**Kick-off: industrial quadcopter with landing legs**

A rental firm that supplies inspection and survey crews wants a battery quadcopter of the 1,000 mm class. Its machines change hands weekly, travel in vans, and are landed by people who did not buy them. Plan for 400 a year.

**Flight**
- Payload 5 kg; half an hour of hover with it on a 44.4 V pack, which suits the firm's chargers.
- Full thrust at least twice the loaded weight.
- Under 25 kg at take-off, the limit of the firm's operating class.

**Payload**
- It hangs underneath on four M4 screws at 60 x 140 mm, and may be 200 x 200 mm and 220 mm high.
- It takes 12 V, 2 A and the CAN bus from a 4-pin M8 A-coded socket.

**Transport and handling**
- Folded, with its battery in, it must stand in a case that is 600 mm each way inside.
- One person readies it and changes the battery without tools. Nothing may come loose and get lost.
- Unplugging the battery must isolate the machine.

**Hard use**
- Level landings at 1.5 m/s with full payload must leave no permanent bend.
- Closed electronics body to IP65. Work in air up to 40 °C.
- Lights that can be seen from all round, for work at dusk.
- The depot must be able to change a propeller, a motor or a leg with hand tools and without opening the sealed body.

**Making it**
We are a mid-sized builder of unmanned aircraft. We have machining, sheet work, bonding, electronics assembly and balancing in house, and regular suppliers for composites, castings, forgings, plastics, rubber, profiles, springs, circuit boards and finishing.

Please come back with a layout, the load cases and a verdict on each point above.

# The design

**Half an hour with 5 kg**

I start with mass, because everything hangs on it. My budget is 12 kg without payload. Metal tubes and sheet may take that to about 14, so I size for 19 kg loaded, or 186 N.

In the 1,000 mm class the rotors stand 502 mm from the middle, 710 from their neighbours. Propellers of 636 mm leave 74 mm between discs. Smaller ones would fit more easily, but hover power rises as diameter falls. I estimate 2,400 W for the 636; a 500 mm propeller would want about 3,050 W. A 44.4 V, 30 Ah pack holds 1,332 Wh, which is 33 minutes at the first figure and 26 at the second. The big propeller stays.

Each propeller gives about 108 N at 6,000 rpm, so four give 432 N, 2.3 times the loaded weight. The blades ask for an estimated 1.2 N m in loaded hover and 2.85 N m at full speed. A direct-drive outer-rotor motor of 180 rpm/V gives 0.053 N m per ampere: 1.3 N m at its rated 25 A and 3 N m at 57 A. On estimated loads that leaves under a tenth, so it isn't yet shown to be enough: the windings' heat in air at 40 °C has to be tested, and the stator lengthened if they run too hot. Two 6900 bearings, 24 mm apart, carry the shaft, and a circlip holds it against lift. Their outer rings are bonded, because a warm aluminium base would let go of a press fit.

**A 1.6 m machine in a 600 mm case**

A rigid 636 mm propeller is already longer than the case, so the blades fold as well as the arms. Plug-off arms would be simpler, but they are loose parts in a rental van.

Arms that swing sideways on upright pins would leave lift to prise the joint open. I put a level pin 23 mm under the arm's axis, and the arm folds down. Lift then presses the butt faces together. Folded, the lamp at the tip hangs 359.5 mm below a pin that is 413 mm up, so it clears the floor by 53 mm.

For the lock I compare an over-centre latch with a screwed sleeve. A latch is quicker, but wear turns into play at the rotor. The M39 x 1.5 sleeve takes up wear and stays captive on the arm. It costs nine turns and a short push per arm. An O-ring drags on it to keep it from working loose; if a vibration test undoes it, it needs a catch. Four nested disc springs at each end of the pin press bushes on the tongue with 4 x 210 = 840 N. I estimate 2.4 N m of friction, so an unlocked arm sinks instead of dropping.

The arm is a 30 x 1 tube of 6061. Where it leaves the knuckle, peak lift bends it with 108 N x 240 mm = 26 N m, or 41 MPa on 639 mm³. The 1.5 mm root tube has 43 N m at its clamp, or 47 MPa. Carbon would save some 30 g per arm tube. I prefer metal that shows a dent to laminate that may hide a crack, and it takes the cross holes that clock hinge and motor, so no rotor is levelled by eye.

**Blades that pull 2.6 kN**

A blade's static moment is about 6.6 g m. At 628 rad/s that pulls 2.6 kN. An M5 bolt held only from below would be bent by 2.6 kN x 5.5 mm, over 1,100 MPa even on its full diameter. So a bar ties the tops of both bolts together, and each blade turns on an 8 mm steel bush clamped between hub and bar.

At 3,200 blades a year, moulding in PA6-GF30 is natural. The eye is 22 mm across and 9 thick round a 12 mm brass sleeve: 2,600 / 90 mm² = 29 MPa on average. The peak at the hole's edge is perhaps three times that, and moist PA6-GF30 breaks at some 110 MPa, less when warm. So fatigue and creep have to be worked out before release, and the eye enlarged if they rule it out; then this needs a spin test.

**Battery, payload and legs**

A pack inside the sealed body would make the body some 100 mm taller and break the seal at every change. I hang it in a slotted cage underneath. It slides in on HDPE rails, and a door with two captive thumb screws presses it home. Its anti-spark plug under the tail is the isolator. The payload screws into four clinch nuts in the cage floor, whose underside is 269 mm above the ground.

Feet under the motors would be some 400 mm long and would run into each other under the body when the arms fold, so two skids stand 470 mm apart on legs that lean out by 20°. A landing at 1.5 m/s brings ½ x 19 x 1.5² = 21 J, 5.3 J per leg. Taken up over some 10 mm, that peaks near 1 kN per leg. The leg bends where the cage's tee grips it: 1,000 N x sin 20° x 280 mm / 227 mm³ = 420 MPa. That rules out 6061 and asks for 7075 at 16 x 1.5. Only the rubber end caps touch the ground at rest. The skid bows and the caps squash, 3.7 mm in all, before the foot tees touch too, which spares the 1 mm skid tube.

**Water out, wires whole**

The body is a PA6-GF30 tub under a 2 mm ASA canopy. A sponge strip between them is squeezed from 4 to 2.9 mm. Each arm has a rubber seal outside and a bung inside its tube, and membranes in the belly let the body breathe. Two aluminium decks hold the arms' saddles between them, so the arms' lift goes into the decks and not into the tub.

Folding moves the mouths of the two hinge halves 44 mm apart, so the speed controller's leads lie in a loose coil inside the arm. Each speed controller sits on its arm with its heat sink in the open air. The motors are vented, with windows in their bases that let rain out.

**Processes at 400 a year**

This volume pays for simple moulds and extrusion dies. Tub, canopy, blades, foot tees and rung tees are moulded, with draft and, where tubes enter, slides. Saddles, motor seats, tray tees, cage posts and heat sinks are cut from profiles. Hinge halves and leg sockets are milled, which avoids a casting tool for 1,600 of each. Decks, cage floor and door are laser-cut; the cage's lid and other walls are routed from phenolic laminate.

**Putting it together and taking it apart**

The lower deck takes the lower saddles and the power board, then goes into the tub. Leg sockets, skid ladders and cage follow. The arms slide in complete, plug into the board and are clamped; then come upper deck, avionics, gasket and canopy. A motor pod slides off the tube's end once lamp, set screws, pinch screws and controller screws are out, and its plug parts as it goes. For a leg, four screws drop the cage and two bolts free the skid ladder from its sockets, all below the tub.

**Verdicts**

- *1,000 mm class:* met, 1,004 mm between opposite rotors.
- *Half an hour with 5 kg:* to be tested. The sum gives 33 minutes to an empty pack, which is a thin reserve.
- *Thrust twice the weight:* 2.3 by estimate, to be tested.
- *Under 25 kg:* met, 17 kg by budget and 19 at my pessimistic figure.
- *Payload room and fixing:* met, 269 mm less low screw heads against 220, and 267 mm between the legs against 200; the nuts are at 60 x 140 mm.
- *Payload supply:* to be tested. 12 V and the CAN bus are on the M8 socket. A fuse rated at just the 2 A asked for may tire and blow in steady use, so I fit a 3 A one, the socket's own limit. It sits on a converter apart from the radio's; test that a shorted payload leaves the radio running.
- *Case:* met with the blades laid up along the arms. Folded, it is 508 mm high and less than 520 square.
- *No tools, isolation:* met, though four sleeves at nine turns are slow.
- *Nothing loose:* met. The cage door lifts off at each battery change, so a 70 mm cord ties it to the cage floor, and it hangs below the battery's way. Another cord ties the payload socket's cap to an eye under the socket's nut.
- *Landing at 1.5 m/s:* to be tested. The legs' 420 MPa is near the 500 or so at which 7075 yields; if they stay bent, their wall must grow. On one skid the same speed would bend the legs. The jolt, 4 kN on 19 kg or 210 m/s², also loads each hinge with about 1.1 kg x 210 m/s² x 0.28 m = 65 N m, so the locks belong in that test.
- *IP65 and 40 °C:* to be tested. IP65 covers the body, not the motors.
- *Lights:* one at each arm tip, facing out, so from any side one points within 45° of the viewer; brightness at that angle to be tested.
- *Depot work:* met for propeller, motor and leg. A whole arm still needs canopy and upper deck off.

The other weak spots are mine too. Motor and arm plugs see 47 to 54 A at full throttle against a 60 A peak rating; should they overheat in a full-throttle run, they must be a size larger. The motor feeds have no fuses of their own, so a lead chafed in a hinge could burn before the pack's fuse opens. Before release each needs one on the power board that carries full throttle, as a blown fuse drops the machine; its rating, and the room and heat it costs, have to be worked out. Nothing locks the rotors, so a folded propeller can still turn in the case. That is a miss: a lock that can't be left on at take-off has to be worked out. The model lacks the motor feeds' fuses and a rotor lock.

design.py (build123d, millimetres) builds the pieces and their assembly, and ends with product, the parts list, where each made piece names the folder of its shop programs. Its other words: bodies: what moves as one, the first standing still; joins: how the copies of a body hold; joints: a tree, each at 0 in the pose drawn; stops: copies that meet at the end of a range; cables: drawn only; order: each copy with the way it comes from, and how far; show: about six seconds of the product at work; carries: the load of its use; yearly: how many are made in a year; spec: the ratings, loads, sizes and flows of such a product; drives: what moves each axis; tools: tool points with their payload; balances: it walks, flies, swims or balances. Part 1 of 4:

FILE: design.py
"""Folding industrial quadcopter of the 1,000 mm class. The nose points to -x."""

import functools
import math

from build123d import *


# ---- Layout. Along an arm, R is the distance from the middle; heights on an arm count from its axis.
ROTOR_R = 502
ARM_Z = 436
ARM_ANGLES = (225, 315, 45, 135)  # front left, rear left, rear right, front right
ARM_D, ARM_WALL, ROOT_WALL = 30, 1, 1.5
BOND, SEATED = 0.06, 0.15  # play of a bonded seat in the motor, and of a drawn tube in its seat
LEAD = 0.5  # lead-in chamfer
BREAK = 0.3  # chamfer of small turned pieces
DRAFT = 0.75
CLEAR = {2.5: 2.9, 3: 3.4, 4: 4.5, 5: 5.3}  # clearance holes
CROSS_HOLE = CLEAR[3]  # through tubes and tees
PIN_PLAY = 0.1  # of a dowel or set screw in the hole of a tube that it clocks
PITCH = {2.5: 0.45, 3: 0.5, 4: 0.7, 5: 0.8}
PILOT = {2.2: 1.8, 2.9: 2.4}  # holes for thread-forming screws

# ---- Body
BODY_PLAN = ((-138, 46), (-110, 78), (-71, 117), (-12, 107), (78, 110), (110, 78), (138, 46))  # the tail mirrors the nose
BODY_LEAN = (8.5, 0.6, 0.6, 3.5, 3.5, 0.6, 0.6, 8.5)  # how far each facet draws in from its crease to the belly
ARM_FACE_R = 133
SEAM_Z, CREASE_Z, FLANK_Z, BELLY_Z = 456, 433, 411, 401
VISOR_X, VISOR_Z = (-133, -112), 436  # the seam dips at the nose
CHIN = ((137, 46, 432.5), (129.5, 42, 401), (109, 76, 401))  # the facet under each corner of nose and tail
BELLY_Y = (69, 74)
BELLY_EDGE = 2.5
TUB_WALL, TUB_FLOOR, TUB_DRAFT = 3.3, 2.5, 1
LIP_INSET, LIP_H = 2.3, 3
GASKET_GAP, GASKET_T, GASKET_INSET = 2.9, 4, (0.2, 2.2)  # a strip of closed-cell sponge, bonded to ledge and lip with its ends butted and glued, and squeezed by a quarter
ARM_HOLE_D = 30.4
VENT_COUNT, VENT_PITCH, VENT_W, VENT_DEPTH, VENT_TOP = 6, 9, 4.5, 1.6, 426
RIB_X, RIB_Y, RIB_T, RIB_TOP = (-90, -60, -30, 0, 30, 60, 90), (-48, -16, 16, 48), 1.8, 411
INLET_X, INLET_BODY, INLET_FLANGE, INLET_SCREW_Y = 115, (15, 35), (21, 56, 2.5), 24  # QS8 panel socket
INLET_PLAY, INLET_SEAL_W, INLET_SEAL_T, INLET_FOOT = 0.4, 2.5, 1.5, 1.2  # the flange stops on two feet, with its seal squeezed by a fifth
BREATHER_X, BREATHER_HOLE, BREATHER_BAR, BREATHER = (-75, -45), 20, 1.6, (26, 0.3)  # 5 cm2 of membrane: the barometer lags the air outside by 0.3 s
M8_X, M8_HOLE, M8_THREAD, M8_FACE, M8_TAIL, M8_FLANGE, M8_NUT = -116, 10.2, (10, 0.75), 8, 7, (13, 2), (12, 2.5)  # M8 A socket for the payload's 12 V and bus
M8_MATE, M8_CORE, M8_DEEP, M8_CAP = (8, 1), 5.4, 7, (11, 3)
CAP_EYE, CAP_CORD = (M8_HOLE, 15, 0.5), 1  # the cap hangs on a cord from an eye under the socket's nut
CANOPY_WALL, CANOPY_DRAFT = 2, 1
# x, height of the crown, then (y, z) of valley, ridge and foot, and the height at the edge
CANOPY_ROWS = (
    (-146, 464, 38, 464, 84, 463, 99, 461, 458),
    (-120, 476, 41, 475, 84, 475, 99, 469, 463),
    (-100, 484, 44, 483, 81, 483, 98, 473, 467),
    (-70, 495, 47, 492, 75, 494, 94, 477, 470),
    (-35, 503, 46, 498, 68, 503, 89, 479, 472),
    (0, 507, 44, 499, 65, 505, 87, 479, 472),
    (40, 508, 42, 496, 64, 503, 87, 478, 469),
    (75, 504, 40, 490, 65, 498, 88, 474, 465),
    (105, 493, 39, 481, 66, 488, 90, 470, 463),
    (146, 464, 37, 462, 66, 462, 92, 461, 459),
)
CANOPY_EDGE_Y = 126
CANOPY_SCREWS = tuple((x, s * y) for x, y in ((-121, 40), (-59, 103), (70, 100), (121, 40)) for s in (-1, 1))
CANOPY_BOSS_D, CANOPY_WELL_D, CANOPY_BOSS_FLOOR = 7.6, 4.8, 3

# ---- Inner frame
DECK_T = 1.5
LOWER_DECK_Z, UPPER_DECK_Z = 416, 454.5
DECK_TOP = UPPER_DECK_Z + DECK_T
DECK_GAP = 0.8  # to the tub's wall
DECK_WINDOWS, DECK_EYE = ((-100, 0, 46, 50), (110, 0, 26, 40), (0, 80, 52, 28), (0, -80, 52, 28)), 80
HATCHES = ((0, 41, 48, 26), (0, -41, 48, 26))  # in the upper deck: fingers and leads reach the board's outlets
SIGNAL_HOLE_R = 55
GROMMET_HOLE, GROMMET_BORE, GROMMET_D, GROMMET_LIP = 14, 10, 18, 2
SADDLE_R, SADDLE_L, SADDLE_W, SADDLE_SPLIT = 87, 34, 48, 0.6
SADDLE_HOLES = tuple((x, y) for x in (-12, 12) for y in (-19, 19))
SADDLE_TAPS, SADDLE_SINK = tuple((x, y) for x in (-4, 4) for y in (-19, 19)), (7.5, 6)  # the upper deck's screws; counterbore of the clamp screws
SADDLE_H = (UPPER_DECK_Z - LOWER_DECK_Z - DECK_T) / 2
SADDLE_GAP, SADDLE_FLOOR = 14, 3  # the lower saddle bears on two ribs
DOWEL, DOWEL_GRIP = (4, 6), 0.02  # in the upper saddle: it sets the arm's roll and depth
STANDOFF_D, STANDOFF_THREAD = 6, 8.5
BOARD_AF, BOARD_T, BOARD_LIFT, BOARD_HOLE_D = 124, 2, 4, 3.2
BOARD_Z = LOWER_DECK_Z + DECK_T + BOARD_LIFT
BOARD_SCREWS = tuple((a * u, b * v) for u, v in ((54, 0), (0, 54)) for a, b in ((1, 1), (-1, -1)))
TERMINAL_X, TERMINAL_Y, TERMINAL, TERMINAL_THREAD = 50, 13, (10, 7), 6.5  # soldered M5 terminals for the lugs of the 8 AWG leads
TERMINAL_PITCH, TERMINAL_HOLE_D = 4.435, 1.85  # its nine pins
LUG_PALM, LUG_HOLE, LUG_END, LUG_TUBE = (11, 2), 5.3, 20.5, (6.8, 4.8, 9)
SENSOR_X, SENSOR, SENSOR_BORE, SENSOR_SCREWS = 84, (12, 24, 28), 12, (16, 5)  # the plus lead runs through it
BOARD_OUTLETS = {"module": (-15, 41), "5V": (0, 41), "12V": (15, 41), "payload": (-16, -54)}
XH_PITCH, XH_END, XH_SIDES, XH_H, XH_WALL, XH_FLOOR, XH_OUT = 2.5, 2.45, (-3.4, 2.35), 7, 0.8, 1.8, 2.8  # JST XH header and plug
OUTLET_PINS, LAMP_PINS = 4, 2
XT60_R, XT60_W, XT60_H, XT60_PINS, XT60_HOLE_D = 24, 15.5, 8.2, 7.2, 2.7  # XT60PW socket and XT60 plug
XT60_BODY, XT60_NOSE, XT60_PLUG = 7.7, 7.7, 16
# x, y, length, width, height of the bought electronics on the upper deck
CONTROLLER = (0, 0, 70, 46, 18)
RECEIVER = (-84, 0, 48, 48, 13)
RADIO = (80, 0, 40, 56, 13)
POWER_MODULE = (0, 72, 44, 24, 12)
BUS_HUB = (0, -66, 50, 32, 11)
MODULES = {"Flight controller": CONTROLLER, "Satellite receiver": RECEIVER, "Radio": RADIO, "Power module": POWER_MODULE, "Bus hub": BUS_HUB}
PAD_T, PAD_CORNER = 2, 4
MODULE_Z = DECK_TOP + PAD_T
SIGNAL_PLUG, SIGNAL_PLUG_IN, SIGNAL_PLUG_OUT = (7.5, 4.15), 3.5, 2.2  # JST GHR-05V-S
PLUG_GRIP = 0.02
# Each socket: its unit, the side that it is on, its offset along that side, its height
PORTS = {
    **{f"arm {k + 1}": ("Flight controller", (0, b), 27 * a, 11) for k, (a, b) in enumerate(((-1, -1), (1, -1), (1, 1), (-1, 1)))},
    "main supply": ("Flight controller", (0, 1), -7.5, 5), "5V": ("Flight controller", (0, 1), 0, 11), "bus": ("Flight controller", (0, -1), 0, 7),
    "position": ("Flight controller", (-1, 0), 0, 7), "telemetry": ("Flight controller", (1, 0), 0, 7),
    "module out": ("Power module", (0, -1), -7.5, 7), "current": ("Power module", (0, -1), 7.5, 7),
    "hub in": ("Bus hub", (0, 1), 0, 7), "hub out": ("Bus hub", (-1, 0), 0, 7), "payload bus": ("Bus hub", (0, 1), -12, 7),
    "compass": ("Satellite receiver", (0, -1), 0, 7), "receiver": ("Satellite receiver", (1, 0), 0, 7),
    "radio": ("Radio", (-1, 0), 0, 7), "12V": ("Radio", (0, 1), 0, 7),
}

# ---- Fold hinge
PIN_R, PIN_DROP, PIN_D = 198, 23, 6
ROOT_TUBE = (64, 190)
SEAL_D = 37
BUNG_R, BUNG_D, BUNG_L = 110, 28.4, 5  # seals the root tube and grips its cables, which are laid in through slits
# Plus, minus and signal, each in a silicone-coated glass-fibre sleeve: diameter, and angle about the arm
HARNESS, HARNESS_R, BUNDLE_R = ((4.8, 330), (4.8, 210), (3, 90)), 5.5, 3
ROOT_START, ROOT_D, ROOT_BORE = 141, 35, 28
FLANGE, FLANGE_D, FLANGE_TOP, FLANGE_TOP_W, FLANGE_NOTCH = (194, 205), 42, 24, 26, (9, 2)
LUG_START, LUG_W, LUG_DROP, LUG_CORNER = 180, 34, 32, 7
LUG_RAYS, LUG_RAY, LUG_RAY_GROOVE = (135, 185), (8, 15), (2, 0.6)  # grooves that run out from the pin
ROOT_SCREW_R, ROOT_SPOT_D, ROOT_SPOT_DEPTH = (150, 175), 11, 1
BUTT_R = 219
THREAD_D, THREAD_PITCH, THREAD_RELIEF = 39, 1.5, (36.6, 3)  # hard anodised and greased
THREAD_FLAT = 16.5  # the thread runs out on a flat each side of the fork, so that its ends don't scrape the sleeve
FORK_W, EYE_R, HEEL = 16, 5.7, 6
TONGUE_W, TONGUE_Z = 15.7, (-16.8, -9.2)
COLLAR_D, COLLAR_END, KNUCKLE_D, KNUCKLE_END, KNUCKLE_BORE = 37, 230, 33.5, 262, 18
MOUTH_BREAK_Z = -4.5  # the cables' way into the knuckle is chamfered down to the tongue
KNUCKLE_SCREW_R = 226.5  # two set screws pin the tube, and are bonded in with it
ARM_TUBE = (222, 530)
CABLE_HOLE_R, CABLE_HOLE = 398, (21, 13.6, 4.5)
SLEEVE, SLEEVE_D, SLEEVE_TAIL_D, SLEEVE_CONE = (205.5, 259), 43, 38, (237, 253)
SLEEVE_FLUTES, FLUTE_D, FLUTE_DEPTH = 30, 8, 0.45
SLEEVE_PLAY, SLEEVE_TRAVEL = 0.2, 16
RING_R, SLEEVE_RING, RING_GROOVE = 237, (33, 2), (36.8, 2.7)  # an O-ring, whose friction keeps the sleeve from turning
# The brass washers are the flanges of two keyed bushes, which disc springs press on the tongue with 840 N. Their 2.4 N m brake the arm and keep it folded.
PIN_WASHER, PIN_NECK_D, PIN_KEY, PIN_FLOAT = (12, 1.2), 10, (10.4, 1.5), 0.4
KEYWAY_W, KEYWAY_TOP = 10.5, -13
PIN_SPRING, PIN_SPRINGS, PIN_SPRING_ROOM = (4.2, 8, 0.4, 0.6), 4, (8.2, 1.65)  # DIN 2093 A 8, nested; each screw is turned 75 degrees on from where its head meets them
FOLD = 90

# ---- Speed controller
ESC, ESC_W, ESC_Z, ESC_WALL = (360, 448), 38, (6, 35), 2
ESC_FLOOR_Z = 14.5
ESC_PART_Z = 18  # the mould's parting
ESC_SCREWS = tuple((r, y) for r in (375, 433) for y in (-12.7, 12.7))
ESC_MODULE = (50, 30, 12)
ESC_SPOUT, ESC_SPOUT_WALL, ESC_SPOUT_Z = (18, 10.6, 3), 1.2, 11  # passes the XT60, and guards the cables where they leave the tube
BAND_W, BAND_D, BAND_EAR_Y, BAND_EAR_D, BAND_EAR_H = 11, 35, 20.5, 7.5, 8
BAND_R, BAND_SPLIT = ESC[0] + BAND_W / 2, 1
TONGUE_END, TONGUE_T, TONGUE_SPAN, TONGUE_SCREW = 460.5, 3.5, 41, (454.5, 17)
DUCT_W, DUCT_TOP = 26.5, 32  # a plain roof over the motor's plug
MR60_W, MR60_R, MR60_Z = 20.5, (437.5, 468), 21  # the motor's plug slides into the duct, onto the controller's socket
SINK_W, SINK_TOP_W, SINK_H, SINK_BASE, SINK_MITRE = 36, 31, 5.5, 2, 45
SINK_GAPS, SINK_GAP, SINK_PITCH = 6, 2.2, 3.5
LABEL, LABEL_W, LABEL_T = (367, 399), 29, 2

# ---- Motor seat and lamp
SEAT, SEAT_TAB, SEAT_D, SEAT_SLIT = (464, 543), 449, 35, 1.5
TABLE_Z, TABLE_W, TABLE_T = 18, 42, 4
SEAT_LUG_END, SEAT_LUG_W, SEAT_LUG_DROP = 525, 16, 26
PINCH_R, PINCH_DROP = (473, 516), 21.3
SEAT_SCREW_R = (471.5, 512)  # set screws that enter holes in the tube, and so set the rotor upright
MOTOR_SCREWS = tuple((x, y) for x in (-20, 20) for y in (-17.5, 17.5))
SEAT_WINDOWS, SEAT_WINDOW_D = (-20, 0, 20), 8
PLATE_R, PLATE_DROP, PLATE_T, PLATE_EARS, PLATE_EAR_D = 495, 27, 4, ((-19.5, 0, 19.5), 11), 8
PLATE_SCREWS, PLATE_THREAD = ((-9, -4.4), (9, -4.4)), 7.5
LAMP_SPIGOT, LAMP_L, LAMP_DOME, LAMP_BORE, LAMP_END = 12, 12, (20, 2.5), 26.4, 2
LAMP_SCALLOPS, LAMP_SCALLOP_D, LAMP_SCALLOP_R = 10, 6, 18.7
LAMP_SCREW_R, LAMP_SPIGOT_D = 537, ARM_D - 0.1  # two set screws enter holes in the spigot
LAMP_BOARD_D, LAMP_BOARD_T, LAMP_BOSS_X, LAMP_BOSS_Z, LAMP_HOLE_D = 25, 1.6, 8, 2, 2.4

# ---- Motor
BASE_D, BASE_TOP, BASE_FLOOR, BASE_RIM = 81, 31, 5, 2.2
BASE_GROOVES, BASE_NOTCH, BASE_NOTCH_END, BASE_NOTCH_CORNER = (21, 24, 27), MR60_W + 0.2, 30.5, 3.2
BASE_WINDOWS, BASE_SPOKE, BASE_WINDOW_CORNER = (38, 73), 9, 4.2  # let cooling air in and rain out
POST_D, POST_STEP_D, POST_BORE, CLIP_ROOM_D = 30, 34, 19.5, 24
STATOR_D, STATOR_Z, STATOR_SLOTS, WINDING = 62, (33, 51), 24, 4
MAGNETS, MAGNET_T, AIR_GAP, RING_D, RING_Z = 28, 3, 0.5, 73, (32, 52)
BEARING, BEARING_Z, BEARING_SEAL = (10, 22, 6), (22, 46), (19.2, 0.3)  # 6900-2RS
# The upper bearing is pressed on by its inner ring (k5) before the shaft goes in; the lower one slides on, and is bonded. So no press force runs through the balls.
SHAFT_D, JOURNAL_D, SLIDE_D, SHAFT_BORE = BEARING[0], BEARING[0] + 0.005, BEARING[0] - 0.025, (5, 34)
BEARING_SEAT_D = BEARING[1] + 0.03  # the outer rings are bonded, as the warm base would let go of a press fit
POST_TOP = BEARING_Z[1] + BEARING[2]
SHAFT_END, SHAFT_COLLAR_D, SHAFT_FLANGE, SHAFT_PILOT = 19, 13, (37, 3), 2
SHIM = (16, 0.5)  # chosen in steps of 0.1 to take up the end play
CLIP_T, CLIP_GROOVE, CLIP_SLOT, CLIP_LUG, CLIP_B, CLIP_GAP = 1, 9.6, 1.1, 3.3, 1.8, 2.4  # DIN 471 10 x 1
BELL_D, BELL_Z, BELL_CROWN, BELL_CEILING, BELL_WALL = 77, (31.5, 63), (39, 64.5), 61, 2.5
BELL_SCREWS, BELL_SINK_D = ((0, -10), (0, 10)), 6.8  # keep the balanced rotor together when its propeller is off
VENT_PAIRS, VENT_SPREAD, VENT_Z, VENT_H, VENT_SAW_D, VENT_PLUNGE = 9, 19, 57.5, 3, 13, 3.6

# ---- Propeller
HUB_Z = BELL_CROWN[1]
HUB_T, HUB_D, HUB_W, HUB_PCD = 3.5, 38, 17, 31
BLADE_R, BLADE_Z, BLADE_TAB = 29.5, 77, (29, 4, 4)  # the rib's end: distance from the bolt, width, thickness
EYE_D, EYE_T, NECK_L, NECK_TAPER = 22, 9, 14, 13  # sized for a pull of 2.6 kN in glass-filled nylon
BLADE_SLEEVE = (8.1, 12)  # moulded in
NECK_CORE, NECK_CORE_W, NECK_CORE_R = (7.5, 18.5), (10.5, 3), 2  # a rounded wedge cores the neck from below, in the lee of the sleeve, so that the pull runs past it
BUSH_D = 8  # the bolt is drawn tight on a bush, on which the blade turns
# A disc spring DIN 2093 C 16 presses the blade with 150 N between a shim and a nylon washer: 0.4 N m of friction
BLADE_SPRING, BLADE_SPRING_ROOM, BLADE_SHIM, BLADE_WASHER = (8.2, 16, 0.4, 0.9), 0.55, (8.1, 14, 0.5), (8.4, 16, 1)
POST_Z = BLADE_Z - EYE_T / 2 - BLADE_SHIM[2] - BLADE_SPRING_ROOM
BAR_Z, BAR_T, BAR_HOLE_D = BLADE_Z + EYE_T / 2 + BLADE_WASHER[2], 3, 5.1
BAR_WAIST, BAR_SLOT, BAR_SLOT_PITCH = 15, (13, 3), (25, 7)  # the hub's screws and their driver pass beside the waist
PILLAR_D, PILLAR_THREAD, SIDE_PILLAR, HUB_PILOT = 7, 6.5, (15, 6), SHAFT_PILOT + 0.2
# Distance from the shaft, leading edge, trailing edge, thickness, pitch angle. Thicker and steeper than a carbon-filled blade, so as to keep its pitch
BLADE_ROWS = ((36, 7, -7, 5, 0), (48, 11, -11, 5, 3), (62, 17, -17, 5.2, 7), (78, 20, -25, 5.2, 10), (97, 21, -31, 5, 11),
              (120, 20.5, -30, 4.8, 11), (170, 18.5, -24.5, 4.2, 10), (240, 15, -17, 3, 8), (318, 11, -10, 1.7, 6.5))
# At 6,000 rpm the tip twists less than half a degree, and a pair lifts 111 N dry and 107 N moist; even warm and wet, it flutters only from about 7,500 rpm.
BLADE_EDGE, BLADE_CAMBER, BLADE_FULL = 0.8, 0.04, 6  # the camber is full from this pitch angle on
BLADE_FOLD = round(90 + NECK_TAPER + math.degrees(math.acos((EYE_D + SIDE_PILLAR[1]) / 2 / (BLADE_R - SIDE_PILLAR[0]))))  # its neck meets the hub's pillar
BLADE_STOW = 90  # it lies along the arm

# ---- Landing gear. Along a leg, distances count from the skid's axis.
SKID_Y, SKID_Z, SKID_L = 235, 14, 380
LEG_X, LEG_LEAN = 55, 20
LEG_D, LEG_WALL, SKID_WALL = 16, 1.5, 1
LEG_TOP = (FLANK_Z - SKID_Z) / math.cos(math.radians(LEG_LEAN))
LEG_TOP_Y = SKID_Y - LEG_TOP * math.sin(math.radians(LEG_LEAN))
SOCKET_L, SOCKET_D, SOCKET_DEPTH, SOCKET_FLANGE, SOCKET_SCREW_X, SOCKET_BOLT, SOCKET_BORE = 34, 22, 26, (44, 26, 8), 17, 23, 12
SOCKET_RING, SOCKET_GROOVE = (4.5, 1.5), (7.8, 1.15)  # an O-ring round each screw that enters the tub
LEG = (10, LEG_TOP - SOCKET_L + SOCKET_DEPTH)
TEE_D, TEE_FLATS, TEE_PAD_D = 20.6, 20, 8
FOOT_L, FOOT_H, FOOT_BOLT, FOOT_GUSSET = 32, 31, 22, (3, 27)
RUNG_AT, TRAY_AT, COLLAR_H = 111, 293, 20
EAR_W, EAR_END, EAR_SLIT, EAR_BOLT = 6, 21, 1.2, 15.5
RUNG_W, RUNG_H, RUNG_WALL, RUNG_START, RUNG_WINDOWS = 10, 16, 2, 10.8, 3
HANGER_Y, HANGER_W, HANGER_TIP, HANGER_THREAD = 119, 8, (26, -1), 10.5
TRAY_Z, TRAY_PIN_Z = (-13, 10), 5  # a screw pins each tray tee to its leg, where the leg's bending is nil
CAP, CAP_D, CAP_NECK_D, CAP_CONE, CAP_GROOVES, CAP_GRIP = (151, 201), 28, 21, 171, (178, 189), 0.8

# ---- Battery cage
CAGE_X, CAGE_Y, CAGE_Z, CAGE_CORNER = 115, 78, (272, 375), 7
CAGE_SHIFT = 6  # its middle lies behind the legs' middle
PANEL_T, FLOOR_T = 2, 2.5
PANEL_PLAY = 0.3
POST_LAP, POST_WALL, PANEL_SCREW = 11, 3, (5.5, 6)
SLOT_W, SLOT_PITCH, SLOT_RUNS, SLOT_BRIDGE = 5, 10.5, (44, 20), 4.5
WING_Y, WING_X, WING_WINDOW = 127, 64, (101, 80, 32)
PAYLOAD_HOLES = tuple((x - CAGE_SHIFT, y) for x in (-30, 30) for y in (-70, 70))  # beside the battery, so that too long a screw misses it
CLINCH, CLINCH_DEPTH = {3: (4.2, 6.3, 1.5), 4: (5.4, 7.9, 2)}, 0.9  # self-clinching nuts: shank, diameter, height
BATTERY, BATTERY_X = (200, 116, 98), 0
GRIP, GRIP_POCKET, GRIP_LIP = (10, 104, 50), (20, 80, 18), (4, 14)  # moulded on the pack's end; fingers hook behind the lip
RAIL_L, RAIL_WALL, RAIL_LEDGE, RAIL_SCREW, RAIL_X, RAIL_PLAY = 116, (7, 9), (9, 3), 40, 48, 0.5  # the pack slides on two rails, up to a third
RAIL_PILOT = 2.3
BATTERY_PAD, BATTERY_PAD_Z = (100, 24, 12), 18  # on the door: it presses the pack onto the front rail, and keeps the door's screws tight
BATTERY_LEAD_Z, LEAD_Y, DOOR_NOTCH, LID_NOTCH = 335, 9, (44, 50), 18
DOOR_TAB_Y, DOOR_TAB_W, DOOR_SLOT, DOOR_SILL, DOOR_TILT = 35, 18, (3, 19), (5, 104), 10  # the door hooks into the floor and swings shut
DOOR_SCREW_AT, DOOR_SCREW, DOOR_WAIST, DOOR_HEAD = 6.6, 7, (2, 3.8), (12, 4)  # two captive screws, in steel nuts behind the posts
DOOR_CORD, SILL_HOLE, DOOR_HOLE = (2, 2.6), (CAGE_X + 2, 0), (55, 12)  # diameters of cord and holes; it is knotted under the floor's sill, and behind the door between pad and post

UP = (Align.CENTER, Align.CENTER, Align.MIN)
DOWN = (Align.CENTER, Align.CENTER, Align.MAX)


# ================================================================ helpers
def tan(degrees):
    return math.tan(math.radians(degrees))


def polar(r, degrees):
    return r * math.cos(math.radians(degrees)), r * math.sin(math.radians(degrees))


def flat(points, plane=Plane.XY):
    """A face through the points, on that plane."""
    return Face(Wire.make_polygon([plane.from_local_coords(p) for p in points]))


def turned(points, mode=Mode.ADD):
    """Revolves a profile of (diameter, z) about Z."""
    revolve(flat([(d / 2, z) for d, z in points], Plane.XZ), Axis.Z, mode=mode)


def cone(d0, d1, start, way, length):
    plane = Plane(start, z_dir=way)
    return Solid.make_cylinder(d0 / 2, length, plane) if d0 == d1 else Solid.make_cone(d0 / 2, d1 / 2, length, plane)


def rod(d, start, way, length, mode=Mode.ADD, draft=0):
    """A round boss or hole from start; with draft it narrows on its way."""
    add(cone(d, d - 2 * length * tan(draft), start, way, length), mode=mode)


def drilled(d, start, way, depth):
    rod(d, start, way, depth, Mode.SUBTRACT)


def tapped(size, start, way, depth):
    """A blind thread, drilled three pitches deeper."""
    drilled(size, start, way, depth)
    drilled(size - PITCH[size], start, way, depth + 3 * PITCH[size])


def block(x, y, z, mode=Mode.ADD):
    add(Solid.make_box(x[1] - x[0], y[1] - y[0], z[1] - z[0], Plane((x[0], y[0], z[0]))), mode=mode)


def both(width):
    return -width / 2, width / 2


def polyhedron(rings):
    """A solid with flat facets through rings of corners."""
    sides = [(a[k - 1], a[k], b[k], b[k - 1]) for a, b in zip(rings, rings[1:]) for k in range(len(a))]
    return Solid(Shell([Face(Wire.make_polygon(corners)) for corners in (rings[0], *sides, rings[-1])])).fix()


def tapered(x, y, z0, z1, draft=DRAFT, corner=0):
    """A box that has its size at z0 and narrows toward z1."""
    ends = ((z0, 0), (z1, abs(z1 - z0) * tan(draft)))
    box = polyhedron([[(x[0] + k, y[0] + k, z), (x[1] - k, y[0] + k, z), (x[1] - k, y[1] - k, z), (x[0] + k, y[1] - k, z)] for z, k in ends])
    return box.fillet(corner, [e for e in box.edges() if abs(e.center().Z - (z0 + z1) / 2) < 1e-3]) if corner else box


def eased(rows, count):
    """Rows at even steps of their first number, on curves that never overshoot the given ones."""
    rates = [[(v - u) / (b[0] - a[0]) for u, v in zip(a, b)] for a, b in zip(rows, rows[1:])]
    slopes = [rates[0], *([2 * p * q / (p + q) if p * q > 0 else 0 for p, q in zip(a, b)] for a, b in zip(rates, rates[1:])), rates[-1]]
    out = []
    for i in range(count):
        x = rows[0][0] + (rows[-1][0] - rows[0][0]) * i / (count - 1)
        k = max(j for j in range(len(rows) - 1) if rows[j][0] <= x + 1e-9)
        h = rows[k + 1][0] - rows[k][0]
        t = (x - rows[k][0]) / h
        out.append([(1 + 2 * t) * (1 - t) ** 2 * a + t * (1 - t) ** 2 * h * p + t * t * (3 - 2 * t) * b + t * t * (t - 1) * h * q
                    for a, b, p, q in zip(rows[k], rows[k + 1], slopes[k], slopes[k + 1])])
    return out


# ================================================================ body
def plan(insets):
    """The body's outline, with each facet drawn in by its inset."""
    insets = list(insets) if isinstance(insets, (list, tuple)) else [insets] * len(BODY_LEAN)
    corners = [(BODY_PLAN[0][0], -BODY_PLAN[0][1]), *BODY_PLAN, (BODY_PLAN[-1][0], -BODY_PLAN[-1][1])]
    lines = []
    for (x0, y0), (x1, y1), inset in zip(corners, corners[1:], insets):
        length = math.hypot(x1 - x0, y1 - y0)
        nx, ny = (y0 - y1) / length, (x1 - x0) / length
        lines.append((nx, ny, nx * x0 + ny * y0 - inset))
    half = [((c * e - f * b) / (a * e - d * b), (a * f - d * c) / (a * e - d * b)) for (a, b, c), (d, e, f) in zip(lines, lines[1:])]
    return [(x, -y) for x, y in half] + half[::-1]


def faceted(levels):
    return polyhedron([[(x, y, z) for x, y in plan(insets)] for z, insets in levels])


def tub_insets(z, wall=0):
    upper = (SEAM_Z - max(z, CREASE_Z)) * tan(TUB_DRAFT)
    return [wall + upper + lean * max(CREASE_Z - z, 0) / (CREASE_Z - BELLY_Z) for lean in BODY_LEAN]


def under_seam(lift=0):
    """All that lies under the seam between tub and canopy."""
    side = [(-300, 300), (300, 300), (300, SEAM_Z + lift), (VISOR_X[1], SEAM_Z + lift), (VISOR_X[0], VISOR_Z + lift), (-300, VISOR_Z + lift)]
    return Solid.extrude(flat(side, Plane.XZ.offset(300)), (0, 600, 0))


@functools.cache
def tub_body(wall=0, floor=0, top=SEAM_Z + LIP_H):
    """The tub as one solid; with wall and floor, the room in it."""
    bottom = BELLY_Z + floor
    levels = [(bottom, tub_insets(bottom, wall + BELLY_EDGE)), *((z, tub_insets(z, wall)) for z in (bottom + BELLY_EDGE, CREASE_Z, top))]
    with BuildPart() as body:
        add(faceted(levels))
        for s in (-1, 1):  # the flanks lie higher than the belly
            step = [(BELLY_Y[0] - floor - 0.5, bottom - 1), (BELLY_Y[1] - floor, FLANK_Z + floor), (150, FLANK_Z + floor), (150, bottom - 1)]
            extrude(flat([(s * y, z) for y, z in step], Plane.YZ), amount=150, both=True, mode=Mode.SUBTRACT)
            for end in (-1, 1):
                a, b, c = (Vector(end * x, s * y, z) for x, y, z in CHIN)
                split(bisect_by=Plane(a, z_dir=(b - a).cross(c - a) * end * s).offset(-wall), keep=Keep.BOTTOM)
    return body.part


def vent_grooves():
    """The grooves between the ribs on nose and tail."""
    grooves = []
    for s in (-1, 1):
        for k in range(VENT_COUNT):
            y = (k - (VENT_COUNT - 1) / 2) * VENT_PITCH
            rings = []
            for z in (BELLY_Z + 0.5, VENT_TOP):
                x = BODY_PLAN[-1][0] - tub_insets(z)[0]
                across = [(x + 1, -VENT_W / 2 - 0.3), (x + 1, VENT_W / 2 + 0.3), (x - VENT_DEPTH, VENT_W / 2 - 0.5), (x - VENT_DEPTH, 0.5 - VENT_W / 2)]
                rings.append([(s * u, y + v, z) for u, v in across])
            grooves.append(polyhedron(rings))
    return grooves


SOCKET_SCREWS = tuple((a * LEG_X + b * SOCKET_SCREW_X, s * LEG_TOP_Y) for s in (-1, 1) for a in (-1, 1) for b in (-1, 1))


def inlet_screw_holes():
    """Blind, so that no water passes them."""
    d, depth = PILOT[2.9] + 0.1, 7
    return [cone(d, d - 2 * depth * tan(DRAFT), (INLET_X, y, BELLY_Z), (0, 0, 1), depth) for y in (-INLET_SCREW_Y, INLET_SCREW_Y)]


def make_tub():
    floor = BELLY_Z + TUB_FLOOR
    with BuildPart() as ribs:
        for x in RIB_X:
            add(tapered((x - RIB_T / 2, x + RIB_T / 2), both(200), floor - 0.5, RIB_TOP))
        for y in RIB_Y:
            add(tapered((-150, RIB_X[-1]), (y - RIB_T / 2, y + RIB_T / 2), floor - 0.5, RIB_TOP))
        add(tub_body(TUB_WALL - 1, TUB_FLOOR - 1), mode=Mode.INTERSECT)
    with BuildPart() as tub:
        add(tub_body())
        add(under_seam(-GASKET_GAP), mode=Mode.INTERSECT)
        add(faceted([(z, LIP_INSET + (z - SEAM_Z) * tan(TUB_DRAFT)) for z in (VISOR_Z - GASKET_GAP - 1, SEAM_Z + LIP_H + 1)]) & under_seam(LIP_H))
        add(tub_body(TUB_WALL, TUB_FLOOR, SEAM_Z + 10), mode=Mode.SUBTRACT)
        add(ribs.part)
        add(vent_grooves(), mode=Mode.SUBTRACT)
        for x, y in SOCKET_SCREWS:
            rod(9, (x, y, FLANK_Z + 1), (0, 0, 1), LOWER_DECK_Z - FLANK_Z - 1, draft=1)
            drilled(CLEAR[4], (x, y, FLANK_Z), (0, 0, 1), 10)
        for y in (-INLET_SCREW_Y, INLET_SCREW_Y):
            rod(6.4, (INLET_X, y, floor - 0.5), (0, 0, 1), 7, draft=1)
        add(inlet_screw_holes(), mode=Mode.SUBTRACT)
        block([INLET_X + x for x in both(INLET_BODY[0] + INLET_PLAY)], both(INLET_BODY[1] + INLET_PLAY), (BELLY_Z - 1, floor + 0.1), Mode.SUBTRACT)
        with BuildSketch(Plane.XY.offset(floor)):  # barred, to back the membranes
            with Locations(*((x, 0) for x in BREATHER_X)):
                Circle(BREATHER_HOLE / 2)
                for angle in (0, 90):
                    Rectangle(BREATHER[0], BREATHER_BAR, rotation=angle, mode=Mode.SUBTRACT)
        extrude(amount=-TUB_FLOOR, mode=Mode.SUBTRACT)
        drilled(M8_HOLE, (M8_X, 0, floor), (0, 0, -1), TUB_FLOOR)
        for angle in ARM_ANGLES:
            drilled(ARM_HOLE_D, (*polar(ARM_FACE_R - 8, angle), ARM_Z), (*polar(1, angle), 0), 12)
    return tub.part


@functools.cache
def canopy_body(wall=0):
    """The canopy as one solid that reaches below its seam; with wall, the room in it."""
    wires = []
    for x, crown, *knots, edge in eased(CANOPY_ROWS, 16):
        half = [(knots[0] / 2, crown - (crown - knots[1]) * 0.36), *zip(knots[::2], knots[1::2]), ((knots[4] + CANOPY_EDGE_Y) / 2, edge + (knots[5] - edge) * 0.3), (CANOPY_EDGE_Y, edge)]
        points = [(x, -y, z) for y, z in half[::-1]] + [(x, 0, crown)] + [(x, y, z) for y, z in half]
        top = Edge.make_spline(points, parameters=list(range(len(points))))
        if wall:
            curve, along = top.geom_adaptor(), [k / 2 for k in range(2 * len(points) - 1)]
            spots = [(Vector(curve.Value(u)), Vector(curve.DN(u, 1)).normalized()) for u in along]
            top = Edge.make_spline([p + Vector(0, t.Z, -t.Y) * wall * 1.05 for p, t in spots], parameters=along)
        a, b = top @ 0, top @ 1
        low = [b, Vector(x, b.Y, VISOR_Z - 6 - wall), Vector(x, a.Y, VISOR_Z - 6 - wall), a]
        wires.append(Wire([top, *(Edge.make_line(p, q) for p, q in zip(low, low[1:]))]))
    skirt = faceted([(z, wall + (z - SEAM_Z) * tan(CANOPY_DRAFT)) for z in (VISOR_Z - 3 - wall, 520)])
    whole = (Solid.make_loft(wires) & skirt).solid()
    return whole if wall else whole.fillet(CANOPY_WALL, max(whole.faces().filter_by(GeomType.BSPLINE), key=lambda f: f.area).edges())


def canopy_wells():
    return [cone(CANOPY_WELL_D, CANOPY_WELL_D + 60 * tan(0.6), (x, y, DECK_TOP + CANOPY_BOSS_FLOOR), (0, 0, 1), 30) for x, y in CANOPY_SCREWS]


@functools.cache
def canopy_room():
    with BuildPart() as room:
        add(canopy_body(CANOPY_WALL))
        for x, y in CANOPY_SCREWS:
            rod(CANOPY_BOSS_D, (x, y, DECK_TOP), (0, 0, 1), 30, Mode.SUBTRACT, draft=-0.6)
    return room.part


def make_canopy():
    with BuildPart() as canopy:
        add(canopy_body())
        add(under_seam(), mode=Mode.SUBTRACT)
        add(canopy_room(), mode=Mode.SUBTRACT)
        add(canopy_wells(), mode=Mode.SUBTRACT)
        for x, y in CANOPY_SCREWS:
            drilled(CLEAR[2.5], (x, y, DECK_TOP), (0, 0, 1), CANOPY_BOSS_FLOOR)
    return canopy.part


def make_gasket():
    squeeze = (GASKET_T - GASKET_GAP) / 2
    with BuildPart() as gasket:
        with BuildSketch(Plane.XY.offset(VISOR_Z - 2 * GASKET_T)):
            add(flat(plan(GASKET_INSET[0])))
            add(flat(plan(GASKET_INSET[1])), mode=Mode.SUBTRACT)
        extrude(amount=40)
        add(under_seam(squeeze), mode=Mode.INTERSECT)
        add(under_seam(squeeze - GASKET_T), mode=Mode.SUBTRACT)
    return gasket.part


INLET_WINDOW = tuple(v + INLET_PLAY for v in INLET_BODY)
INLET_SEAL, INLET_SEAL_CORNERS = tuple(v + 2 * INLET_SEAL_W for v in INLET_WINDOW), (3, 1)


def make_inlet_seal():
    with BuildPart() as seal:
        with BuildSketch():
            RectangleRounded(*INLET_SEAL, INLET_SEAL_CORNERS[0])
            RectangleRounded(*INLET_WINDOW, INLET_SEAL_CORNERS[1], mode=Mode.SUBTRACT)
        extrude(amount=INLET_SEAL_T)
    return seal.part


GROMMETS = tuple(polar(SIGNAL_HOLE_R, angle) for angle in ARM_ANGLES)
SENSOR_HOLES = tuple((SENSOR_X, TERMINAL_Y + y) for y in both(SENSOR_SCREWS[0]))
SADDLE_SCREWS, DECK_SCREWS = (tuple(tuple(Vector(SADDLE_R + x, y).rotate(Axis.Z, angle))[:2] for angle in ARM_ANGLES for x, y in spots) for spots in (SADDLE_HOLES, SADDLE_TAPS))


def holes(d, spots):
    """Round holes in the open sketch."""
    with Locations(*spots):
        Circle(d / 2, mode=Mode.SUBTRACT)


def windows(rows, corner=5):
    for x, y, length, width in rows:
        with Locations((x, y)):
            RectangleRounded(length, width, corner, mode=Mode.SUBTRACT)


def make_lower_deck():
    with BuildPart() as deck:
        with BuildSketch():
            add(Pos(0, 0, -LOWER_DECK_Z) * tub_body(TUB_WALL + DECK_GAP, TUB_FLOOR).solid().intersect(Plane.XY.offset(LOWER_DECK_Z)).faces()[0])
            holes(CLEAR[4], SADDLE_SCREWS + SOCKET_SCREWS)
            holes(CLEAR[3], BOARD_SCREWS + SENSOR_HOLES)
            holes(CLEAR[2.5], CANOPY_SCREWS)
            holes(DECK_EYE, [(0, 0)])
            windows(DECK_WINDOWS)
        extrude(amount=DECK_T)
    return deck.part


def make_upper_deck():
    with BuildPart() as deck:
        with BuildSketch() as outline:
            add(flat(plan(tub_insets(UPPER_DECK_Z, TUB_WALL + DECK_GAP))))
            fillet(outline.vertices(), 6)
            holes(CLEAR[4], DECK_SCREWS)
            holes(CLEAR[2.5], CANOPY_SCREWS)
            holes(GROMMET_HOLE, GROMMETS)
            windows(HATCHES, 8)
        extrude(amount=DECK_T)
    return deck.part


def saddle_section():
    """The extruded section of both saddles, below the tube's axis."""
    with BuildSketch() as section:
        with Locations((0, -SADDLE_SPLIT / 2)):
            Rectangle(SADDLE_W, SADDLE_H - SADDLE_SPLIT / 2, align=(Align.CENTER, Align.MAX))
        Circle(ARM_D / 2, mode=Mode.SUBTRACT)
        chamfer(section.vertices().group_by(Axis.Y)[-1], LEAD)
    return section.sketch


def saddle(hole_d):
    with BuildPart() as part:
        extrude(Plane.YZ * saddle_section(), amount=SADDLE_L / 2, both=True)
        for x, y in SADDLE_HOLES:
            drilled(hole_d, (x, y, 0), (0, 0, -1), SADDLE_H)
    return part.part


def make_lower_saddle():
    with BuildPart() as part:
        add(saddle(4))
        block(both(SADDLE_GAP), both(SADDLE_W), (SADDLE_FLOOR - SADDLE_H, 0), Mode.SUBTRACT)
    return part.part


def make_upper_saddle():
    with BuildPart() as part:
        add(saddle(CLEAR[4]))
        for x, y in SADDLE_HOLES:
            drilled(SADDLE_SINK[0], (x, y, -SADDLE_H), (0, 0, 1), SADDLE_SINK[1])
        for x, y in SADDLE_TAPS:
            drilled(4, (x, y, 0), (0, 0, -1), SADDLE_H)
        drilled(DOWEL[0] - DOWEL_GRIP, (0, 0, 0), (0, 0, -1), SADDLE_H)
    return part.part


def make_standoff():
    length = 2 * SADDLE_H
    with BuildPart() as standoff:
        Cylinder(STANDOFF_D / 2, length, align=UP)
        chamfer(standoff.edges().filter_by(GeomType.CIRCLE), BREAK)
        tapped(2.5, (0, 0, 0), (0, 0, 1), STANDOFF_THREAD)
        tapped(2.5, (0, 0, length), (0, 0, -1), STANDOFF_THREAD)
    return standoff.part


def make_power_board():
    with BuildPart() as board:
        with BuildSketch():
            RegularPolygon(BOARD_AF / 2, 8, major_radius=False, rotation=22.5)
            holes(BOARD_HOLE_D, BOARD_SCREWS)
            holes(XT60_HOLE_D, [tuple(Vector(XT60_R, y).rotate(Axis.Z, angle))[:2] for angle in ARM_ANGLES for y in both(XT60_PINS)])
            with Locations(*((TERMINAL_X, y) for y in both(2 * TERMINAL_Y))), GridLocations(TERMINAL_PITCH, TERMINAL_PITCH, 3, 3):
                Circle(TERMINAL_HOLE_D / 2, mode=Mode.SUBTRACT)
        extrude(amount=BOARD_T)
    return board.part


# ================================================================ fold hinge; x counts from the pin
def tube(d, wall, length):
    with BuildPart() as part:
        with BuildSketch(Plane.YZ):
            Circle(d / 2)
            Circle(d / 2 - wall, mode=Mode.SUBTRACT)
        extrude(amount=length)
    return part.part


RADIAL = ((0, 0, 1), (0, 1, 0), (0, 0, -1), (0, -1, 0))


def make_root_tube():
    with BuildPart() as part:
        add(tube(ARM_D, ROOT_WALL, ROOT_TUBE[1] - ROOT_TUBE[0]))
        for r in ROOT_SCREW_R:
            for way in RADIAL:
                drilled(2.5 + PIN_PLAY, (r - ROOT_TUBE[0], 0, 0), way, ARM_D)
        drilled(DOWEL[0] + PIN_PLAY, (SADDLE_R - ROOT_TUBE[0], 0, 0), (0, 0, 1), ARM_D)
    return part.part


def make_arm_tube():
    with BuildPart() as part:
        add(tube(ARM_D, ARM_WALL, ARM_TUBE[1] - ARM_TUBE[0]))
        for r in (KNUCKLE_SCREW_R, *SEAT_SCREW_R):
            drilled(3 + PIN_PLAY, (r - ARM_TUBE[0], -ARM_D, 0), (0, 1, 0), 2 * ARM_D)
        with BuildSketch():
            with Locations((CABLE_HOLE_R - ARM_TUBE[0], 0)):
                RectangleRounded(*CABLE_HOLE)
        extrude(amount=ARM_D, mode=Mode.SUBTRACT)
    return part.part


SEAL_START = ARM_FACE_R - 1.5  # drawn into the wall that it presses on


def make_arm_seal():
    with BuildPart() as seal:
        add(tube(SEAL_D, (SEAL_D - ARM_D) / 2, ROOT_START - SEAL_START))
    return seal.part


def make_cable_bung():
    """Along z, outward."""
    with BuildPart() as bung:
        Cylinder(BUNG_D / 2, BUNG_L, align=UP)
        for d, angle in HARNESS:
            drilled(d, (*polar(HARNESS_R, angle), 0), (0, 0, 1), BUNG_L)
    return bung.part


def about_arm(points, mode=Mode.ADD):
    """Revolves a profile of (R, diameter) about the arm's axis."""
    revolve(flat([(r - PIN_R, d / 2) for r, d in points]), Axis.X, mode=mode)


def flange_section():
    with BuildSketch() as section:
        Circle(FLANGE_D / 2)
        Rectangle(FLANGE_TOP_W, FLANGE_TOP, align=(Align.CENTER, Align.MIN))
        Rectangle(LUG_W, LUG_DROP, align=(Align.CENTER, Align.MAX))
        fillet(section.vertices().group_by(Axis.Y)[0], 4)
        fillet(section.vertices().group_by(Axis.Y)[-1], 2)
        fillet([v for v in section.vertices() if abs(math.hypot(v.X, v.Y) - FLANGE_D / 2) < 1e-4 and abs(v.X) < FLANGE_D / 2 - 1], 6.5)
    return section.sketch


def keyway():
    """The groove that keeps a bush from turning, seen along the pin."""
    with BuildSketch() as groove:
        with Locations((0, -LUG_DROP)):
            SlotOverall(2 * (LUG_DROP + KEYWAY_TOP), KEYWAY_W, rotation=90)
    return groove.sketch


def lug_rays():
    return [[Vector(*polar(r, angle)) - Vector(0, PIN_DROP) for r in LUG_RAY] for angle in LUG_RAYS]


def make_arm_root():
    relief = FLANGE[1] + THREAD_RELIEF[1]
    seat = ARM_D + SEATED
    with BuildPart() as root:
        about_arm([(ROOT_START, 0), (ROOT_START, ROOT_D), (FLANGE[1], ROOT_D), (FLANGE[1], THREAD_RELIEF[0]), (relief, THREAD_RELIEF[0]), (relief, THREAD_D),
                   (BUTT_R - 1, THREAD_D), (BUTT_R, THREAD_D - 2), (BUTT_R, 0)])
        extrude(Plane.YZ.offset(FLANGE[0] - PIN_R) * flange_section(), amount=FLANGE[1] - FLANGE[0])
        with BuildSketch(Plane.YZ.offset(LUG_START - PIN_R)) as lug:
            Rectangle(LUG_W, LUG_DROP, align=(Align.CENTER, Align.MAX))
            fillet(lug.vertices().group_by(Axis.Y)[0], 4)
        extrude(amount=FLANGE[0] - LUG_START)
        about_arm([(ROOT_START, 0), (ROOT_START, seat + 2 * LEAD), (ROOT_START + LEAD, seat), (ROOT_TUBE[1], seat), (ROOT_TUBE[1], ROOT_BORE),
                   (BUTT_R - 1, ROOT_BORE), (BUTT_R, ROOT_BORE + 2), (BUTT_R, 0)], Mode.SUBTRACT)
        block((-HEEL, BUTT_R - PIN_R), both(FORK_W), (-LUG_DROP, 0), Mode.SUBTRACT)  # its floor stops the folded arm
        block((FLANGE[0] - PIN_R, FLANGE[1] - PIN_R), both(FLANGE_NOTCH[0]), (FLANGE_TOP - FLANGE_NOTCH[1], FLANGE_TOP), Mode.SUBTRACT)
        block((FLANGE[1] - PIN_R, BUTT_R - PIN_R), both(THREAD_D), (-THREAD_D, -THREAD_FLAT), Mode.SUBTRACT)
        with BuildSketch(Plane.XZ):  # the lug is rounded under the pin
            with Locations((FLANGE[1] - PIN_R - LUG_CORNER, LUG_CORNER - LUG_DROP)):
                Rectangle(LUG_CORNER, LUG_CORNER, align=(Align.MIN, Align.MAX))
                Circle(LUG_CORNER, mode=Mode.SUBTRACT)
        extrude(amount=LUG_W, both=True, mode=Mode.SUBTRACT)
        for s in (-1, 1):
            side = Plane.XZ.offset(s * LUG_W / 2)
            extrude(side * keyway(), amount=PIN_KEY[1], both=True, mode=Mode.SUBTRACT)
            with BuildSketch(side):
                for angle, (a, b) in zip(LUG_RAYS, lug_rays()):
                    with Locations((a + b) / 2):
                        SlotCenterToCenter((b - a).length, LUG_RAY_GROOVE[0], rotation=angle)
            extrude(amount=-s * LUG_RAY_GROOVE[1], mode=Mode.SUBTRACT)
        drilled(PIN_NECK_D, (0, -LUG_W, -PIN_DROP), (0, 1, 0), 2 * LUG_W)
        for way in RADIAL:
            for r in ROOT_SCREW_R:
                drilled(2.5, (r - PIN_R, 0, 0), way, ROOT_D / 2 + 1)
        for s in (-1, 1):
            drilled(ROOT_SPOT_D, (sum(ROOT_SCREW_R) / 2 - PIN_R, s * ROOT_D / 2, 0), (0, -s, 0), ROOT_SPOT_DEPTH)
    return root.part


def tongue_outline():
    """The knuckle's tongue and eye, seen along the pin."""
    low, high = TONGUE_Z
    end = COLLAR_END - PIN_R
    with BuildSketch() as side:
        add(flat([(-EYE_R, high), (-EYE_R, -PIN_DROP - HEEL), (HEEL, -PIN_DROP - HEEL), (HEEL, low), (end, low), (end, high)]))
        for spot, radius in (((-EYE_R, -PIN_DROP - HEEL), EYE_R), ((-EYE_R, high), EYE_R), ((HEEL, low), 3.2)):
            fillet(side.vertices().sort_by_distance(spot)[0], radius)
    return side.sketch

def make_arm_knuckle():
    seat = ARM_D + SEATED
    with BuildPart() as knuckle:
        about_arm([(BUTT_R, 0), (BUTT_R, COLLAR_D), (COLLAR_END, COLLAR_D), (COLLAR_END, KNUCKLE_D), (KNUCKLE_END - LEAD, KNUCKLE_D), (KNUCKLE_END, KNUCKLE_D - 2 * LEAD), (KNUCKLE_END, 0)])
        block((0, COLLAR_END - PIN_R + 1), both(COLLAR_D), (-COLLAR_D, TONGUE_Z[0]), Mode.SUBTRACT)
        extrude(Plane.XZ * tongue_outline(), amount=TONGUE_W / 2, both=True)
        about_arm([(BUTT_R, 0), (BUTT_R, KNUCKLE_BORE), (ARM_TUBE[0], KNUCKLE_BORE), (ARM_TUBE[0], seat), (KNUCKLE_END - LEAD, seat), (KNUCKLE_END, seat + 2 * LEAD), (KNUCKLE_END, 0)], Mode.SUBTRACT)
        mouth = cone(KNUCKLE_BORE + 2 * LEAD, KNUCKLE_BORE, (BUTT_R - PIN_R, 0, 0), (1, 0, 0), LEAD)
        add(mouth.split(Plane.XY.offset(MOUTH_BREAK_Z)), mode=Mode.SUBTRACT)
        drilled(PIN_D, (0, -LUG_W, -PIN_DROP), (0, 1, 0), 2 * LUG_W)
        drilled(3, (KNUCKLE_SCREW_R - PIN_R, -COLLAR_D, 0), (0, 1, 0), 2 * COLLAR_D)
    return knuckle.part


SLEEVE_L = SLEEVE[1] - SLEEVE[0]
SLEEVE_SHOULDER = COLLAR_END - SLEEVE[0]
SLEEVE_THREAD = SLEEVE_SHOULDER - 4
SLEEVE_BORE = KNUCKLE_D + SLEEVE_PLAY
SLEEVE_RELIEF_D = THREAD_D + 0.4
SLEEVE_GROOVE = tuple(RING_R - SLEEVE[0] + z for z in both(RING_GROOVE[1]))


def make_lock_sleeve():
    """Along z from its mouth."""
    start, end = (r - SLEEVE[0] for r in SLEEVE_CONE)
    with BuildPart() as sleeve:
        turned([(THREAD_D + 2 * LEAD, 0), (SLEEVE_D, 0), (SLEEVE_D, start), (SLEEVE_TAIL_D, end), (SLEEVE_TAIL_D, SLEEVE_L - LEAD), (SLEEVE_TAIL_D - 2 * LEAD, SLEEVE_L),
                (SLEEVE_BORE, SLEEVE_L), (SLEEVE_BORE, SLEEVE_GROOVE[1]), (RING_GROOVE[0], SLEEVE_GROOVE[1]), (RING_GROOVE[0], SLEEVE_GROOVE[0]), (SLEEVE_BORE, SLEEVE_GROOVE[0]),
                (SLEEVE_BORE, SLEEVE_SHOULDER), (SLEEVE_RELIEF_D, SLEEVE_SHOULDER), (SLEEVE_RELIEF_D, SLEEVE_THREAD), (THREAD_D, SLEEVE_THREAD), (THREAD_D, LEAD)])
        with PolarLocations((SLEEVE_D + FLUTE_D) / 2 - FLUTE_DEPTH, SLEEVE_FLUTES):
            Cylinder(FLUTE_D / 2, end, align=UP, mode=Mode.SUBTRACT)
    return sleeve.part


PIN_L, PIN_FIT, PIN_THREAD = 33, 0.04, 5  # the holes end short of where the pin is sheared
PIN_FLANGE = (LUG_W - TONGUE_W) / 2 + PIN_FLOAT  # from the tongue to the underside of a bush's flange
PIN_WASHER_L = PIN_FLANGE + PIN_WASHER[1]


def make_hinge_pin():
    with BuildPart() as pin:
        Cylinder((PIN_D - PIN_FIT) / 2, PIN_L, align=UP)
        chamfer(pin.edges().filter_by(GeomType.CIRCLE), BREAK)
        tapped(4, (0, 0, 0), (0, 0, 1), PIN_THREAD)
        tapped(4, (0, 0, PIN_L), (0, 0, -1), PIN_THREAD)
    return pin.part


def make_pin_washer():
    """Along z from the tongue."""
    d, neck, top = PIN_WASHER[0], PIN_NECK_D - PIN_FIT, PIN_WASHER_L
    key, (room, depth) = PIN_FLANGE - PIN_KEY[1], PIN_SPRING_ROOM
    with BuildPart() as washer:
        turned([(PIN_D, 0), (neck - 2 * BREAK, 0), (neck, BREAK), (neck, key), (d, key), (d, top - LEAD), (d - 2 * LEAD, top), (room, top), (room, top - depth), (PIN_D, top - depth)])
        for s in (-1, 1):
            block(sorted((s * PIN_KEY[0] / 2, s * d)), both(d), (key, PIN_FLANGE), Mode.SUBTRACT)
    return washer.part


# ================================================================ speed controller; x counts from its inner end
ESC_L = ESC[1] - ESC[0]


def esc_shell(inset):
    """The case's outside, widest at the parting."""
    x, y = (inset, ESC_L - inset), both(ESC_W - 2 * inset)
    return tapered(x, y, ESC_PART_Z, ESC_Z[1], corner=2) + tapered(x, y, ESC_PART_Z, ESC_Z[0], corner=2)


def esc_room():
    return tapered((ESC_WALL, ESC_L - ESC_WALL), both(ESC_W - 2 * ESC_WALL), ESC_Z[1], ESC_FLOOR_Z + ESC_WALL, corner=1)


def esc_duct():
    """The way of the motor's plug, open below."""
    return tapered((ESC_L - ESC_WALL - 1.2, TONGUE_END - ESC[0] + 3), both(DUCT_W - 2 * ESC_WALL), ESC_FLOOR_Z - 5, DUCT_TOP - ESC_WALL, draft=2)


def esc_screw_holes():
    d, length = CLEAR[2.5] + 0.4, ESC_Z[1] - ESC_FLOOR_Z
    return [cone(d, d - 2 * length * tan(DRAFT), (r - ESC[0], y, ESC_FLOOR_Z), (0, 0, 1), length) for r, y in ESC_SCREWS]


def esc_spout(wall=0, sunk=0):
    """The spout's bore; with wall, its outside."""
    length, width, corner = ESC_SPOUT
    along = [CABLE_HOLE_R - ESC[0] + x for x in both(length + 2 * wall)]
    return tapered(along, both(width + 2 * wall), ESC_FLOOR_Z + ESC_WALL - sunk, ESC_SPOUT_Z, draft=1, corner=corner + wall)


def make_esc_case():
    floor, tip = ESC_FLOOR_Z + ESC_WALL, TONGUE_END - ESC[0]
    with BuildPart() as case:
        add(esc_shell(0))
        add(tapered((ESC_WALL, ESC_L - ESC_WALL), both(ESC_W - 2 * ESC_WALL - 0.6), ESC_Z[0], ESC_FLOOR_Z, corner=1), mode=Mode.SUBTRACT)
        add(tapered((ESC_L - 4, tip), both(TONGUE_SPAN), TABLE_Z, TABLE_Z + TONGUE_T))
        add(tapered((ESC_L - 4, tip), both(DUCT_W), TABLE_Z, DUCT_TOP))
        for s in (-1, 1):  # ears for the clamp
            rod(BAND_EAR_D + 0.3, (BAND_W / 2, s * BAND_EAR_Y, ESC_PART_Z), (0, 0, -1), ESC_PART_Z - BAND_SPLIT / 2, draft=DRAFT)
            rod(PILOT[2.9] + 0.1, (BAND_W / 2, s * BAND_EAR_Y, 0), (0, 0, 1), ESC_PART_Z, Mode.SUBTRACT, draft=DRAFT)
            drilled(CLEAR[3], (TONGUE_SCREW[0] - ESC[0], s * TONGUE_SCREW[1], TABLE_Z), (0, 0, 1), TONGUE_T)
        drilled(ARM_D, (-1, 0, 0), (1, 0, 0), ESC_L + 2)
        add(esc_room(), mode=Mode.SUBTRACT)
        add(esc_duct(), mode=Mode.SUBTRACT)
        for r, y in ESC_SCREWS:
            rod(6, (r - ESC[0], y, floor - 0.5), (0, 0, 1), ESC_Z[1] - floor + 0.5, draft=DRAFT)
            add(tapered([r - ESC[0] + x for x in both(3)], sorted((y, math.copysign(ESC_W / 2 - 1, y))), floor - 0.5, ESC_Z[1]))
        add(esc_spout(ESC_SPOUT_WALL, 0.5))
        add([*esc_screw_holes(), esc_spout()], mode=Mode.SUBTRACT)
    return case.part


def make_esc_clamp():
    top = -BAND_SPLIT / 2
    with BuildPart() as clamp:
        with BuildSketch(Plane.YZ):
            Circle(BAND_D / 2)
        extrude(amount=BAND_W / 2, both=True)
        add(tapered(both(BAND_W), both(2 * BAND_D), top, -BAND_D), mode=Mode.INTERSECT)
        for s in (-1, 1):
            rod(BAND_EAR_D, (0, s * BAND_EAR_Y, top), (0, 0, -1), BAND_EAR_H + top, draft=DRAFT)
            drilled(3.1, (0, s * BAND_EAR_Y, 0), (0, 0, -1), BAND_EAR_H)
        drilled(ARM_D, (-BAND_W, 0, 0), (1, 0, 0), 2 * BAND_W)
    return clamp.part


def sink_section():
    with BuildSketch() as section:
        add(flat([(-SINK_W / 2, 0), (SINK_W / 2, 0), (SINK_TOP_W / 2, SINK_H), (-SINK_TOP_W / 2, SINK_H)]))
        with Locations((0, SINK_BASE + SINK_H)), GridLocations(SINK_PITCH, 0, SINK_GAPS, 1):
            SlotOverall(2 * SINK_H, SINK_GAP, rotation=90, mode=Mode.SUBTRACT)
    return section.sketch


SINK_END = 0.5


def make_heat_sink():
    slope = SINK_H * tan(SINK_MITRE)
    with BuildPart() as sink:
        extrude(Plane.YZ * sink_section(), amount=ESC_L)
        side = [(SINK_END, 0), (ESC_L - SINK_END, 0), (ESC_L - SINK_END - slope, SINK_H), (SINK_END + slope, SINK_H)]
        extrude(flat(side, Plane.XZ), amount=SINK_W, both=True, mode=Mode.INTERSECT)
        for r, y in ESC_SCREWS:
            drilled(2.5, (r - ESC[0], y, 0), (0, 0, 1), SINK_H)
    return sink.part


def make_label_plate():
    with BuildPart() as plate:
        with BuildSketch():
            RectangleRounded(LABEL[1] - LABEL[0], LABEL_W, 2)
        extrude(amount=LABEL_T)
    return plate.part


# ================================================================ motor seat, lamp and motor; x counts from the rotor's axis
def seat_section():
    with BuildSketch() as section:
        Circle(SEAT_D / 2)
        Rectangle(ARM_D, TABLE_Z, align=(Align.CENTER, Align.MIN))
        with Locations((0, TABLE_Z)):
            Rectangle(TABLE_W, TABLE_T, align=(Align.CENTER, Align.MAX))
        Rectangle(SEAT_LUG_W, SEAT_LUG_DROP, align=(Align.CENTER, Align.MAX))
        Rectangle(SEAT_LUG_W / 2, PLATE_DROP, align=(Align.MAX, Align.MAX))  # this lug carries the accessory plate
        Circle((ARM_D + SEATED) / 2, mode=Mode.SUBTRACT)
    return section.sketch


SEAT_TRIM = 17.3  # the lugs are cut back to this at the lamp's end
